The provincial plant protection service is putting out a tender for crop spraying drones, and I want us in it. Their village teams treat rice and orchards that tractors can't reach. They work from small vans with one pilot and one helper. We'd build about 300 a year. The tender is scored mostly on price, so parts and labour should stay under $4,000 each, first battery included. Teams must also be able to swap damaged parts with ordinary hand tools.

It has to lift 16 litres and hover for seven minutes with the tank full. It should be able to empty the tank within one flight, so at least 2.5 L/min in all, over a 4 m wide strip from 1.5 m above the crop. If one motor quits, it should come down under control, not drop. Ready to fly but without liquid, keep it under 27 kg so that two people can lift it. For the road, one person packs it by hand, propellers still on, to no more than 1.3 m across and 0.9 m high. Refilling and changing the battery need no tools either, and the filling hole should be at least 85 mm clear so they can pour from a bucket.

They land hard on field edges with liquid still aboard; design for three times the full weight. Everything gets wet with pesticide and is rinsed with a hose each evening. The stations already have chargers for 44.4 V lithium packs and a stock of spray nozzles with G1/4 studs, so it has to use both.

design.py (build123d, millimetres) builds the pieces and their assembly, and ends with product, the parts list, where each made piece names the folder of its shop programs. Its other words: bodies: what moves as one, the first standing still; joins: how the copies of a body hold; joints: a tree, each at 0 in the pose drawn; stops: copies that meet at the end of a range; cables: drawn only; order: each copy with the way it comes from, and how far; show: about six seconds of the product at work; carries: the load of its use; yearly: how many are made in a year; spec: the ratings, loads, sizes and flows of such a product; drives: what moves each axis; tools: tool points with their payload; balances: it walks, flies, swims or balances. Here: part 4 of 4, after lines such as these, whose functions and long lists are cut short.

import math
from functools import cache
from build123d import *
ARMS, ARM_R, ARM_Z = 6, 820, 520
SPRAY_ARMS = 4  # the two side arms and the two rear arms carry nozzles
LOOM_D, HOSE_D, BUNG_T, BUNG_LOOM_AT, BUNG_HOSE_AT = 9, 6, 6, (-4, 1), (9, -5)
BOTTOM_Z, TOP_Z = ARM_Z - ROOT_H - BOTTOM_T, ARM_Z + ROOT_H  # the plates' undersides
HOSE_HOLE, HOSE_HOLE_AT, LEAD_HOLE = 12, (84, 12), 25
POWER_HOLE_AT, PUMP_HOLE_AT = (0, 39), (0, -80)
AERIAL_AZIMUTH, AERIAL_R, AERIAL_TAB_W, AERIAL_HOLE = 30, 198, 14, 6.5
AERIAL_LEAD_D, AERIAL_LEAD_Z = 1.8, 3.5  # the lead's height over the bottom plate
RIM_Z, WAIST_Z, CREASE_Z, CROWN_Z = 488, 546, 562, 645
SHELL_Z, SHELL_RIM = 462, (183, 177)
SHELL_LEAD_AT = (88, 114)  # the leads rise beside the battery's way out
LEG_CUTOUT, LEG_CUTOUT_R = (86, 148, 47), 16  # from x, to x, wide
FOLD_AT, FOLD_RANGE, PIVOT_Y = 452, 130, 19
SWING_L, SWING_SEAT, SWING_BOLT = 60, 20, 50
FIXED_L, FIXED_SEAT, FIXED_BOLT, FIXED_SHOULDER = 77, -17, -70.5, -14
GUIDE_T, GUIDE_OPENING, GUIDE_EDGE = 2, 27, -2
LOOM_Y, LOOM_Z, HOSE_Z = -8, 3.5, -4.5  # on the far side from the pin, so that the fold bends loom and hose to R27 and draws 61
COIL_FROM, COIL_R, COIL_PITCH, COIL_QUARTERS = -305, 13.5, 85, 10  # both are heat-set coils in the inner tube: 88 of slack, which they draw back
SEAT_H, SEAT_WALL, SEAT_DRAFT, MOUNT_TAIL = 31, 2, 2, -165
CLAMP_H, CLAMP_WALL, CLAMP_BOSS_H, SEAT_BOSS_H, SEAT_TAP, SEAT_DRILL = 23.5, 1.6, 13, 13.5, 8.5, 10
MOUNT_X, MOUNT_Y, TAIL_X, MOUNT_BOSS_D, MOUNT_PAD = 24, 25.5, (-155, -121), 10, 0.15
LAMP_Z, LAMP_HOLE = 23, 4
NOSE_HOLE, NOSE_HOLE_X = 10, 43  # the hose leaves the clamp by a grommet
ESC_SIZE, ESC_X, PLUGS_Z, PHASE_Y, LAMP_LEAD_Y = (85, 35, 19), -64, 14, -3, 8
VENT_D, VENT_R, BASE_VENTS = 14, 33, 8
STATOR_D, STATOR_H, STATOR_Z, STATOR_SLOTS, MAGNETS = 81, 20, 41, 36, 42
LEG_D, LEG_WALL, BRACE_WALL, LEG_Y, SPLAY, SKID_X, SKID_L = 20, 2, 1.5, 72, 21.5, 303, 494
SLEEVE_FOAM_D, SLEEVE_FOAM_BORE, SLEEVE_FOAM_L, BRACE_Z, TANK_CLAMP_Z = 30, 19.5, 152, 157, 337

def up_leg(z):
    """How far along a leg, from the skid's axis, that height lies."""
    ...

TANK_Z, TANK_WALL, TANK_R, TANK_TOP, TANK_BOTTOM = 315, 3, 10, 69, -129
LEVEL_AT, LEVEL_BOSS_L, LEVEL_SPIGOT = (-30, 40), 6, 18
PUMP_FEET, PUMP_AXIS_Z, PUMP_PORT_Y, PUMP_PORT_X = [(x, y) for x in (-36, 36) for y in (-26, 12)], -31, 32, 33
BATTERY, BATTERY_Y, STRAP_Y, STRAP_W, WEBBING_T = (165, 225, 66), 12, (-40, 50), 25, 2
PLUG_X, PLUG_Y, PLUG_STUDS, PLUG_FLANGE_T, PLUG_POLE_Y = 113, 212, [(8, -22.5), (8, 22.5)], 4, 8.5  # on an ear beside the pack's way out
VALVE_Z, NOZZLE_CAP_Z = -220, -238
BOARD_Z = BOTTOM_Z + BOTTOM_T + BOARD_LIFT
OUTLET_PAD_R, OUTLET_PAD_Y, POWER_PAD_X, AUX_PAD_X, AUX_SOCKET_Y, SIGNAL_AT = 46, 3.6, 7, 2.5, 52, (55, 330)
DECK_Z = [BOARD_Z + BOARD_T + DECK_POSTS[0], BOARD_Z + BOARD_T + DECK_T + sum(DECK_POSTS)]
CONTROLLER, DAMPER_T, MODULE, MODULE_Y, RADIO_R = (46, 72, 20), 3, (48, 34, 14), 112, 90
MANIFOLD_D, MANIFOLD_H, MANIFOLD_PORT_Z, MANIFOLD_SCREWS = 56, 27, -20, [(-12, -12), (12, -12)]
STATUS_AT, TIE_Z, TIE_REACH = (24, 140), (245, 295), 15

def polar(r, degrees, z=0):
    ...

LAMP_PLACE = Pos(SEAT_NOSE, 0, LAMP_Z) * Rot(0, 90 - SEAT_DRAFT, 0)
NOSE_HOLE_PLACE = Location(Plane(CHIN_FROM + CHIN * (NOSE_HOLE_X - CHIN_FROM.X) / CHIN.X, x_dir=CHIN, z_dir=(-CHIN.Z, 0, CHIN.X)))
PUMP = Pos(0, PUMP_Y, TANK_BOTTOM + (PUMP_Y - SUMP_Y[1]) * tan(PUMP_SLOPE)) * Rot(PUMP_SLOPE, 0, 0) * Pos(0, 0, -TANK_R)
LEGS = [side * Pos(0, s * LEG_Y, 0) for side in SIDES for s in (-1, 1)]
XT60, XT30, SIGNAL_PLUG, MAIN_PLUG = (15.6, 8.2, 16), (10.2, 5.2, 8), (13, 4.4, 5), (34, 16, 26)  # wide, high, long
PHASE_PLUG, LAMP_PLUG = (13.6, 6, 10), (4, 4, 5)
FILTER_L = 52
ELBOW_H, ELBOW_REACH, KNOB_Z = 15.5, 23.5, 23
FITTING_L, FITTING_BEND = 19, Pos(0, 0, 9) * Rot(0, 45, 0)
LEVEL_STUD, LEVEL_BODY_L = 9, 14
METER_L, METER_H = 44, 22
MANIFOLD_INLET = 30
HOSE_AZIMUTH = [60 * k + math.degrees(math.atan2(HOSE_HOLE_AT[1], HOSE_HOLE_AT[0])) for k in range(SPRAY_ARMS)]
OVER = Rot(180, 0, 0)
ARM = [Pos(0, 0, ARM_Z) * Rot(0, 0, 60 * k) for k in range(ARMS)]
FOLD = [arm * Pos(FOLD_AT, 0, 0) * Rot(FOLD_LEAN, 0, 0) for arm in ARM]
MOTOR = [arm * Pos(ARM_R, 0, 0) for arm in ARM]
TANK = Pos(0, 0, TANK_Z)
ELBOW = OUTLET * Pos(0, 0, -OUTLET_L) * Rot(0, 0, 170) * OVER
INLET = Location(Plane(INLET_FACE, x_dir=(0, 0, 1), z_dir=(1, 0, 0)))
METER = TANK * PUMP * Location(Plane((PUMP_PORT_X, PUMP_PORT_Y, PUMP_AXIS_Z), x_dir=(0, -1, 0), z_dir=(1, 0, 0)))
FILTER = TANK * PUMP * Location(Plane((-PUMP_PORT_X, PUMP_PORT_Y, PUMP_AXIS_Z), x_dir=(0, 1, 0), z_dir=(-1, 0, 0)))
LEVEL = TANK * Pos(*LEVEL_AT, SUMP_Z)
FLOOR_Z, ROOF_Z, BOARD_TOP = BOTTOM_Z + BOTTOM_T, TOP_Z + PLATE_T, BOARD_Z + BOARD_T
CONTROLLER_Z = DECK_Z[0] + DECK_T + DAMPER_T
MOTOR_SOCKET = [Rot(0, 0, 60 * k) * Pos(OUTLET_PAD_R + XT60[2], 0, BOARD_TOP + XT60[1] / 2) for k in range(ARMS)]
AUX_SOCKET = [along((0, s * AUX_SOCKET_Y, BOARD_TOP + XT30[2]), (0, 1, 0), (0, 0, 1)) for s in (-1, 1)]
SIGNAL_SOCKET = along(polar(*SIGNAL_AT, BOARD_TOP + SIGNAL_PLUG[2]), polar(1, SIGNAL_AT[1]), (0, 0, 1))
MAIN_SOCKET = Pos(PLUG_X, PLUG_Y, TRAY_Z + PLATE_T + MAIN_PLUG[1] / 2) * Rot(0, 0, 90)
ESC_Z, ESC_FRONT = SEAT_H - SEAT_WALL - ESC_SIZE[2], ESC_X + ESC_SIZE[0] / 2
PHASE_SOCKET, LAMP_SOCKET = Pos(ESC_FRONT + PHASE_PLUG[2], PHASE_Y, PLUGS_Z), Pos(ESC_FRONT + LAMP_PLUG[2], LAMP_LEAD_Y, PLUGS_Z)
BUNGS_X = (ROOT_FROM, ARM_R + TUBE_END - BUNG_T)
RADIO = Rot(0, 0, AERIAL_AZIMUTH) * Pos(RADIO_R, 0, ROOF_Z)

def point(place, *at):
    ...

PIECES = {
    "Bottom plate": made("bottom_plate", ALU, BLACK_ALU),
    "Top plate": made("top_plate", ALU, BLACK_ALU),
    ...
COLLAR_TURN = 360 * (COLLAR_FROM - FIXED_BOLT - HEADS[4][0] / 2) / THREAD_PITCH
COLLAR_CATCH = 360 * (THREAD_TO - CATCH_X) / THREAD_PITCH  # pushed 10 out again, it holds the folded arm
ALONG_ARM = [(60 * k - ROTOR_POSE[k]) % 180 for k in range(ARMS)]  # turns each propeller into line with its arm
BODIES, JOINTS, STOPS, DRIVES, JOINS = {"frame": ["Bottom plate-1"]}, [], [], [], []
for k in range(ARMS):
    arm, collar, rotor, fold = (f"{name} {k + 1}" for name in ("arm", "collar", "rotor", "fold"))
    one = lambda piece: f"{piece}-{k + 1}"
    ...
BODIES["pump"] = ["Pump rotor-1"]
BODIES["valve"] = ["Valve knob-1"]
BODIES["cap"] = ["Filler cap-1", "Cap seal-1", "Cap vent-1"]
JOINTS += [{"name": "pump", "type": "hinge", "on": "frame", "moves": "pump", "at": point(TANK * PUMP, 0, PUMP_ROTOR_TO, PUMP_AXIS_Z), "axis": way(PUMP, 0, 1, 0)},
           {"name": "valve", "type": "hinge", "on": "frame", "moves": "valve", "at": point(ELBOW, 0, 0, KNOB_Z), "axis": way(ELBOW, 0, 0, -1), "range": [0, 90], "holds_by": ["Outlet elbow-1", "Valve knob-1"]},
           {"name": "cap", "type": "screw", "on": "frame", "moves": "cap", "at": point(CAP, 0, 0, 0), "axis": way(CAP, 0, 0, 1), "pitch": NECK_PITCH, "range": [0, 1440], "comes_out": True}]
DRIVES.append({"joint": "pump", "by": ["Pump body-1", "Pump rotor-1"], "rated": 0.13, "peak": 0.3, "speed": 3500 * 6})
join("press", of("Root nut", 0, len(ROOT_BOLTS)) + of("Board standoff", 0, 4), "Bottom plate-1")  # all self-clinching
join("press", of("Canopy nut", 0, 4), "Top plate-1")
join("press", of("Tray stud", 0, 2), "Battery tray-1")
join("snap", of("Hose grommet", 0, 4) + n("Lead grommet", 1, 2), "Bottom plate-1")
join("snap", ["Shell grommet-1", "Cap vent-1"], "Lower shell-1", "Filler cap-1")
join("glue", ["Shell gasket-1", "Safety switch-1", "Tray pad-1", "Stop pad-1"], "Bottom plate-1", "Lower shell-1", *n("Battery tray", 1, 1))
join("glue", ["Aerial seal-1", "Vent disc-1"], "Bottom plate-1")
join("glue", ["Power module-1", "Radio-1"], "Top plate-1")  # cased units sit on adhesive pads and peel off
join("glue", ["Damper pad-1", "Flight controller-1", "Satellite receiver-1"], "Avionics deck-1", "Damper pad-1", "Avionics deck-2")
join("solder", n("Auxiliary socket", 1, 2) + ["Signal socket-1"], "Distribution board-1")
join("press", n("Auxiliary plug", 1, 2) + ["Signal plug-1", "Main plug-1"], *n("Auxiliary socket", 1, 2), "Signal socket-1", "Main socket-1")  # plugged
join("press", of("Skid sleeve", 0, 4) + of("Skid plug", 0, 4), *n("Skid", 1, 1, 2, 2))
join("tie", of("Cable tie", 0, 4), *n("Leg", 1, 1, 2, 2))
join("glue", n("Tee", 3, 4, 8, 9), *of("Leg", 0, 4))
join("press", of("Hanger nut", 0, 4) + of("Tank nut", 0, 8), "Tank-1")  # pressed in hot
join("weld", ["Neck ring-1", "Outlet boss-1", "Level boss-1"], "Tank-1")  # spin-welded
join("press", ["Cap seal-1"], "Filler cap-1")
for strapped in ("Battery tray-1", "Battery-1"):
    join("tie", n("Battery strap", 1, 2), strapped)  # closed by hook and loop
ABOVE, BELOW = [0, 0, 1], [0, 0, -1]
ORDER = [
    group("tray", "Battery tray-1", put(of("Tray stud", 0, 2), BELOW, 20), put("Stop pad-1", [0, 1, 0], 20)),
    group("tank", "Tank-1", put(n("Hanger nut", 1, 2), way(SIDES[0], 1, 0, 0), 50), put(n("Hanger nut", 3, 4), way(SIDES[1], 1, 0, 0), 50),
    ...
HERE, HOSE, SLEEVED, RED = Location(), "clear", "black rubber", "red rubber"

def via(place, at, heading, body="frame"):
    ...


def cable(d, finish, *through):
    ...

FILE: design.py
def arm_cables(k):
    arm, out = f"arm {k + 1}", (1, 0, 0)
    phases, lamp = MOTOR[k] * PHASE_SOCKET, MOTOR[k] * LAMP_SOCKET

    def fold(z):
        """Coiled in the inner tube, then wide of the cross bolts and through both guides."""
        last = 145 - 6 * z
        coil = [via(FOLD[k] * Rot(last - 90 * (COIL_QUARTERS - q), 0, 0), (COIL_FROM + q * COIL_PITCH / 4, COIL_R, 0), (COIL_PITCH, 0, 2 * math.pi * COIL_R)) for q in range(COIL_QUARTERS + 1)]
        stations = ((FIXED_BOLT + 4, LOOM_Y - 3), (FIXED_SEAT - GUIDE_T, LOOM_Y), (SWING_SEAT + GUIDE_T, LOOM_Y), (SWING_BOLT + 4, LOOM_Y - 3))
        return coil + [via(FOLD[k], (x, y, z), out, arm if x > 0 else "frame") for x, y in stations]

    def through_arm(in_bung, z):
        inner, outer = ([via(ARM[k], (x + deep, *in_bung), out, body) for deep in (0, BUNG_T)] for x, body in zip(BUNGS_X, ("frame", arm)))
        return inner + fold(z) + outer

    cables = [
        cable(LOOM_D, SLEEVED, via(MOTOR_SOCKET[k], (XT60[2], 0, 0), out), *through_arm(BUNG_LOOM_AT, LOOM_Z),
              via(MOTOR[k], (ESC_X - 3 * LOOM_D, *BUNG_LOOM_AT), out, arm), via(MOTOR[k], (ESC_X - 6, BUNG_LOOM_AT[0], ESC_Z), (1, 0, 1), arm)),
        *(cable(3.2, SLEEVED, via(phases, (PHASE_PLUG[2], y, 0), out, arm), via(MOTOR[k], (VENT_R - 11, y, PLUGS_Z), out, arm),
                *(via(MOTOR[k], (VENT_R, y, z), (0, 0, 1), arm) for z in (PLUGS_Z + 11, STATOR_Z - 2.5))) for y in (-3.4, 0, 3.4)),
        cable(2, SLEEVED, via(lamp, (LAMP_PLUG[2], 0, 0), out, arm), via(MOTOR[k], (MOUNT_X, LAMP_LEAD_Y, PLUGS_Z + 1), (1, 0, 0.3), arm),
              via(MOTOR[k], (VENT_R + 3, LAMP_LEAD_Y - 2, LAMP_Z - 3), (1, -0.7, 0.4), arm), via(MOTOR[k] * LAMP_PLACE, (0, 0, -4), (0, 0, 1), arm))]
    if k < SPRAY_ARMS:
        x, y = HOSE_HOLE_AT
        port = Pos(0, 0, BOTTOM_Z + MANIFOLD_PORT_Z) * Rot(0, 0, HOSE_AZIMUTH[k])
        cables.append(cable(HOSE_D, HOSE, via(port, (MANIFOLD_D / 2 - 11, 0, 0), out), via(port, (math.hypot(x, y) - 20, 0, 0), out), via(ARM[k], (x, y, BOTTOM_Z - ARM_Z), (0, 0, 1)),
                            *through_arm(BUNG_HOSE_AT, HOSE_Z), via(MOTOR[k], (MOUNT_X, 0, -8), out, arm),
                            via(MOTOR[k] * OVER * NOSE_HOLE_PLACE, (0, 0, -CLAMP_WALL / 2), (0, 0, 1), arm), via(MOTOR[k], (NOSE_HOLE_X + 3, 0, -28), (0, 0, -1), arm),
                            *(via(MOTOR[k] * INLET * FITTING_BEND, (0, 0, z), (0, 0, -1), arm) for z in (FITTING_L, 5))))
    return cables


def up_the_leg(leg, side, across=0, beyond=0):
    """Beside a right leg, through its ties, round the tank clamp and in at the lower shell's cut-out."""
    stations = [(across, TIE_REACH, TIE_Z[0]), (across, TIE_REACH, TIE_Z[1]), (across, TIE_REACH + 4, TANK_CLAMP_Z), (across - 10, TIE_REACH + 2, SHELL_Z - 55)]
    return ([via(LEGS[leg], (x, side * (y + beyond), up_leg(z)), (0, 0, 1)) for x, y, z in stations]
            + [via(HERE, (LEG_CUTOUT[0] + 12, side * (LEG_Y + 6 + 2 * across + beyond), SHELL_Z + 1), (-1, -0.2 * side, 1))])


def through_floor(x, y):
    return [via(HERE, (x + 18, PUMP_HOLE_AT[1] + y + 4, 475), (-1, -0.2, 0)), via(HERE, (x, PUMP_HOLE_AT[1] + y, BOTTOM_Z), (0, 0, 1))]


def to_controller(x):
    """From the front grommet, up through the top plate's opening, to a socket on the controller's front."""
    return [via(HERE, (x, -66, 528), (0, 0.6, 1)), via(HERE, (x, -CONTROLLER[1] / 2 + 1.5, SOCKET_Z), (0, 1, 0))]


SOCKET_Z, MODULE_Z = CONTROLLER_Z + CONTROLLER[2] / 2, ROOF_Z + MODULE[2] / 2
BATTERY_BACK = BATTERY_Y + BATTERY[1] / 2
PLUG_Z = MAIN_SOCKET.position.Z
LEAD_X, LEAD_Y = SHELL_LEAD_AT
# Rails and what they feed
#   44.4 V: battery (400 A at 25C; its protection board stands for a main fuse) > anti-spark plug, the only power cut > two 8 AWG leads > distribution board;
#     six motor controllers, 17 A each in hover and 58 A peak: XT60I socket > sleeved loom (two 12 AWG leads and the throttle signal) > controller > phase plug > three leads > stator
#     pump with its own driver, 1.5 A: 5 A fuse > XT30 socket > lead down the front right leg; its throttle comes beside it from the flight controller
#     power module, 0.3 A: 2 A fuse > XT30 socket
#   5 V, 3 A, from the power module: flight controller, and from its sockets the satellite receiver, radio, safety switch, flow meter and level switch
#   5 V from each motor controller: lamp plug > its arm lamp
#   throttle signals: flight controller > signal socket > board > third contact of each XT60I; a controller stops when its signal fails
#   There is no stop button, brake or encoder: the pilot disarms by radio, and on the ground the motors stay locked until 15 s after the safety switch is held.
# Polyurethane hoses are listed with the cables
#   tank > stop valve > 8 mm hose > strainer > pump > flow meter > 8 mm hose > manifold > 6 mm hose in each of four arms > rod foot > drop rod > anti-drip valve > tip
#   Above 6 bar the pump's bypass returns the flow to its inlet, so clogged tips can't burst the 10 bar fittings.
CABLES = [
    *(c for k in range(ARMS) for c in arm_cables(k)),

    *(cable(7, colour, via(HERE, (58 - 5 * s, BATTERY_BACK, PLUG_Z + 14), (0, 1, 0)), via(HERE, (58 - 5 * s, PLUG_Y + MAIN_PLUG[2], PLUG_Z + 6), (0, 1, 0)),
            via(MAIN_SOCKET, (MAIN_PLUG[2] + 28 + 7 * s, 28, 0), (0, -1, 0)), via(MAIN_SOCKET, (MAIN_PLUG[2], -PLUG_POLE_Y * s, 0), (-1, 0, 0))) for s, colour in ((1, RED), (-1, SLEEVED))),
    *(cable(7, SLEEVED, via(MAIN_SOCKET, (-MAIN_PLUG[2], -PLUG_POLE_Y * s, 0), (-1, 0, 0)), via(MAIN_SOCKET, (-MAIN_PLUG[2] - 24, 2 - 7 * s, 24), (-0.6, 0.1, 1)),
            via(HERE, (LEAD_X + 8 + 3 * s, LEAD_Y + 14 + 3 * s, SHELL_Z - 32), (-0.4, -0.8, 1)), via(HERE, (LEAD_X, LEAD_Y + 4 * s, SHELL_Z - 2), (-0.15, 0, 1)),
            via(HERE, (LEAD_X - 26, LEAD_Y - 3 + 4 * s, 482), (-1, -0.2, 0)), via(HERE, (8 - 4 * s, 78 + 2 * s, 469), (-0.4, -1, 0)),
            via(HERE, (-5.9 * s, POWER_HOLE_AT[1], BOTTOM_Z - 2), (0, 0, 1)), via(HERE, (-POWER_PAD_X * s, POWER_HOLE_AT[1], BOARD_Z), (0, 0, 1))) for s in (1, -1)),
    cable(8, HOSE, via(ELBOW, (5, 0, ELBOW_H), (1, 0, 0)), via(ELBOW, (ELBOW_REACH + 5, 0, ELBOW_H), (1, 0, 0)), via(HERE, (-70, 84, 140), (-0.8, 1, 0.1)), via(HERE, (-114, 148, 162), (0, 1, 0.3)),
          via(FILTER, (0, 0, FILTER_L), (0, 0, -1)), via(FILTER, (0, 0, FILTER_L - 13), (0, 0, -1))),
    cable(8, HOSE, via(METER, (0, 0, METER_L - 12), (0, 0, 1)), via(METER, (0, 0, METER_L + 5), (0, 0, 1)), via(HERE, (190, 105, 190), (1, -0.6, 0.9)), *up_the_leg(1, 1),
          via(HERE, polar(MANIFOLD_D / 2 + 20, MANIFOLD_INLET + 8, BOTTOM_Z + MANIFOLD_PORT_Z), polar(-1, MANIFOLD_INLET + 8)),
          via(HERE, polar(MANIFOLD_D / 2 - 11, MANIFOLD_INLET + 8, BOTTOM_Z + MANIFOLD_PORT_Z), polar(-1, MANIFOLD_INLET + 8))),
    cable(4.5, SLEEVED, via(TANK * PUMP, (23, -6, PUMP_AXIS_Z + 7), (1, 0, 0)), via(HERE, (120, 40, 205), (0.5, -1, 0.2)), via(HERE, (185, -78, 208), (1, -0.6, 0.4)), *up_the_leg(0, -1),
          *through_floor(0, 4), via(HERE, (0, PUMP_HOLE_AT[1] + 1, 522), (0, 0, 1)), via(HERE, (0, -65.5, 536), (0, 1, 0)), via(AUX_SOCKET[0], (XT30[2], 0, 0), (-1, 0, 0))),
    cable(2.5, SLEEVED, via(TANK * PUMP, (23, -11, PUMP_AXIS_Z + 7), (1, 0, 0)), via(HERE, (118, 36, 208), (0.5, -1, 0.2)), via(HERE, (183, -76, 212), (1, -0.6, 0.4)), *up_the_leg(0, -1, beyond=3.6),
          *through_floor(4.5, -4.5), *to_controller(4.5)),
    cable(3, SLEEVED, via(METER, (METER_H - 9, 0, 21), (1, 0, 0)), via(HERE, (124, 40, 202), (0.5, -1, 0.2)), via(HERE, (189, -80, 205), (1, -0.6, 0.4)), *up_the_leg(0, -1, 3.8),
          *through_floor(5, 0), *to_controller(13.5)),
    cable(3, SLEEVED, via(LEVEL, (0, 0, -LEVEL_BOSS_L - LEVEL_BODY_L), (0, 0, -1)), via(HERE, (-14, 24, 147), (1, -0.4, 0)), via(HERE, (95, 18, 178), (1, -0.1, 0.5)), via(HERE, (181, -80, 211), (1, -0.6, 0.4)),
          *up_the_leg(0, -1, -3.8), *through_floor(-5, 0), *to_controller(-13.5)),
    cable(2.5, SLEEVED, via(HERE, (STATUS_AT[0] + 12, STATUS_AT[1], SHELL_Z - 3.5), (1, 0, 0)), via(HERE, (LEAD_X - 16, LEAD_Y + 5, SHELL_Z - 9), (1, -0.5, 0)),
          via(HERE, (LEAD_X - 6.5, LEAD_Y, SHELL_Z + 1), (0, 0, 1)), via(HERE, (70, 85, 481), (-0.4, -1, 0)), via(HERE, (48, 20, 485), (-0.1, -1, 0)), *through_floor(0, -5), *to_controller(-4.5)),
    cable(3.5, SLEEVED, via(AUX_SOCKET[1], (XT30[2], 0, 0), (1, 0, 0)), via(HERE, (0, AUX_SOCKET_Y, 534), (0, 0, 1)), via(HERE, (0, 72, MODULE_Z), (0, 1, 0)), via(HERE, (0, MODULE_Y - MODULE[1] / 2, MODULE_Z), (0, 1, 0))),
    cable(3, SLEEVED, via(HERE, (13.5, MODULE_Y - MODULE[1] / 2, MODULE_Z), (0, -1, 0)), via(HERE, (13.5, 62, MODULE_Z - 1), (0, -1, -0.1)), via(HERE, (13.5, CONTROLLER[1] / 2 - 1.5, SOCKET_Z), (0, -1, 0))),
    cable(3, SLEEVED, via(HERE, (-13.5, 27.9, DECK_Z[1] + 8), (0, 1, 0)), via(HERE, (-13.5, 56, 565), (0, 0, -1)), via(HERE, (-13.5, CONTROLLER[1] / 2 - 1.5, SOCKET_Z), (0, -1, 0))),
    cable(3, SLEEVED, via(RADIO, (-MODULE[1] / 2, 0, MODULE[2] / 2), (-1, 0, 0)), via(HERE, (52, 14, MODULE_Z - 1), (-1, -0.6, 0)), via(HERE, (CONTROLLER[0] / 2, 8, SOCKET_Z), (-1, 0, 0))),
    cable(3, SLEEVED, via(SIGNAL_SOCKET, (SIGNAL_PLUG[2], 0, 0), (1, 0, 0)), via(HERE, (50, -18, 536), (0, 0.6, 1)), via(HERE, (CONTROLLER[0] / 2, -8, SOCKET_Z), (-1, 0, 0))),
    cable(AERIAL_LEAD_D, SLEEVED, via(RADIO, (MODULE[1] / 2, 4, 5), (1, 0, 0)), via(RADIO, (42, 4, -6), (0.4, 0, -1)), via(RADIO, (64, 2, -34), (1, 0, -1)),
          via(RADIO, (88, 0, FLOOR_Z + AERIAL_LEAD_Z - ROOF_Z), (1, 0, 0)), via(RADIO, (AERIAL_R - RADIO_R - 3.2, 0, FLOOR_Z + AERIAL_LEAD_Z - ROOF_Z), (1, 0, 0))),
]

FLYING = {f"rotor {k + 1}": ALONG_ARM[k] + (-1) ** k * 1440 for k in range(ARMS)}
BLADES = [f"blade {b + 1}" for b in range(2 * ARMS)]
COLLARS = [f"collar {k + 1}" for k in range(ARMS)]

product = {
    "name": "Six-rotor crop spraying drone, 16 L",
    "yearly": 300,
    "pieces": PIECES,
    "bodies": BODIES,
    "joins": JOINS,
    "joints": JOINTS,
    "stops": STOPS,
    "drives": DRIVES,
    "tools": [{"on": "Tank-1", "at": [0, -6, TANK_Z - 40], "payload_kg": 16}],  # the middle of 16 L
    "balances": True,
    "cables": CABLES,
    "order": ORDER,
    "show": [
        {"move": {**FLYING, "pump": 2160}, "seconds": 3, "steady": True},
        {"move": {blade: 60 for blade in BLADES}, "seconds": 0.5},
        {"move": {**{blade: 0 for blade in BLADES}, **dict.fromkeys(COLLARS, COLLAR_TURN)}, "seconds": 0.8},
        {"move": {f"fold {k + 1}": FOLD_RANGE for k in range(ARMS)}, "seconds": 1.3},
        {"move": dict.fromkeys(COLLARS, COLLAR_CATCH), "seconds": 0.4},
        {"move": dict.fromkeys(COLLARS, COLLAR_TURN), "seconds": 0.3},
        {"move": {f"fold {k + 1}": 0 for k in range(ARMS)}, "seconds": 1},
    ],
    "carries": [{"on": ["Tank-1"], "newtons": 160}],
    "spec": {
        "grams": 21000,
        "size": [None, None, CROWN_Z],
        "volts": 44.4, "watts": 4600, "run_hours": 0.12,
        "loads": [{"on": "Motor base-1", "newtons": 150, "way": ABOVE, "at": point(MOTOR[0], 0, 0, SEAT_H)}],  # one rotor's peak thrust
        "flows": [{"of": "water", "bar": 5.8, "in": point(MOTOR[0] * INLET * FITTING_BEND, 0, 0, FITTING_L - 2), "out": point(MOTOR[0], 0, 0, NOZZLE_CAP_Z - 13), "bore": 2.5}],
    },
}
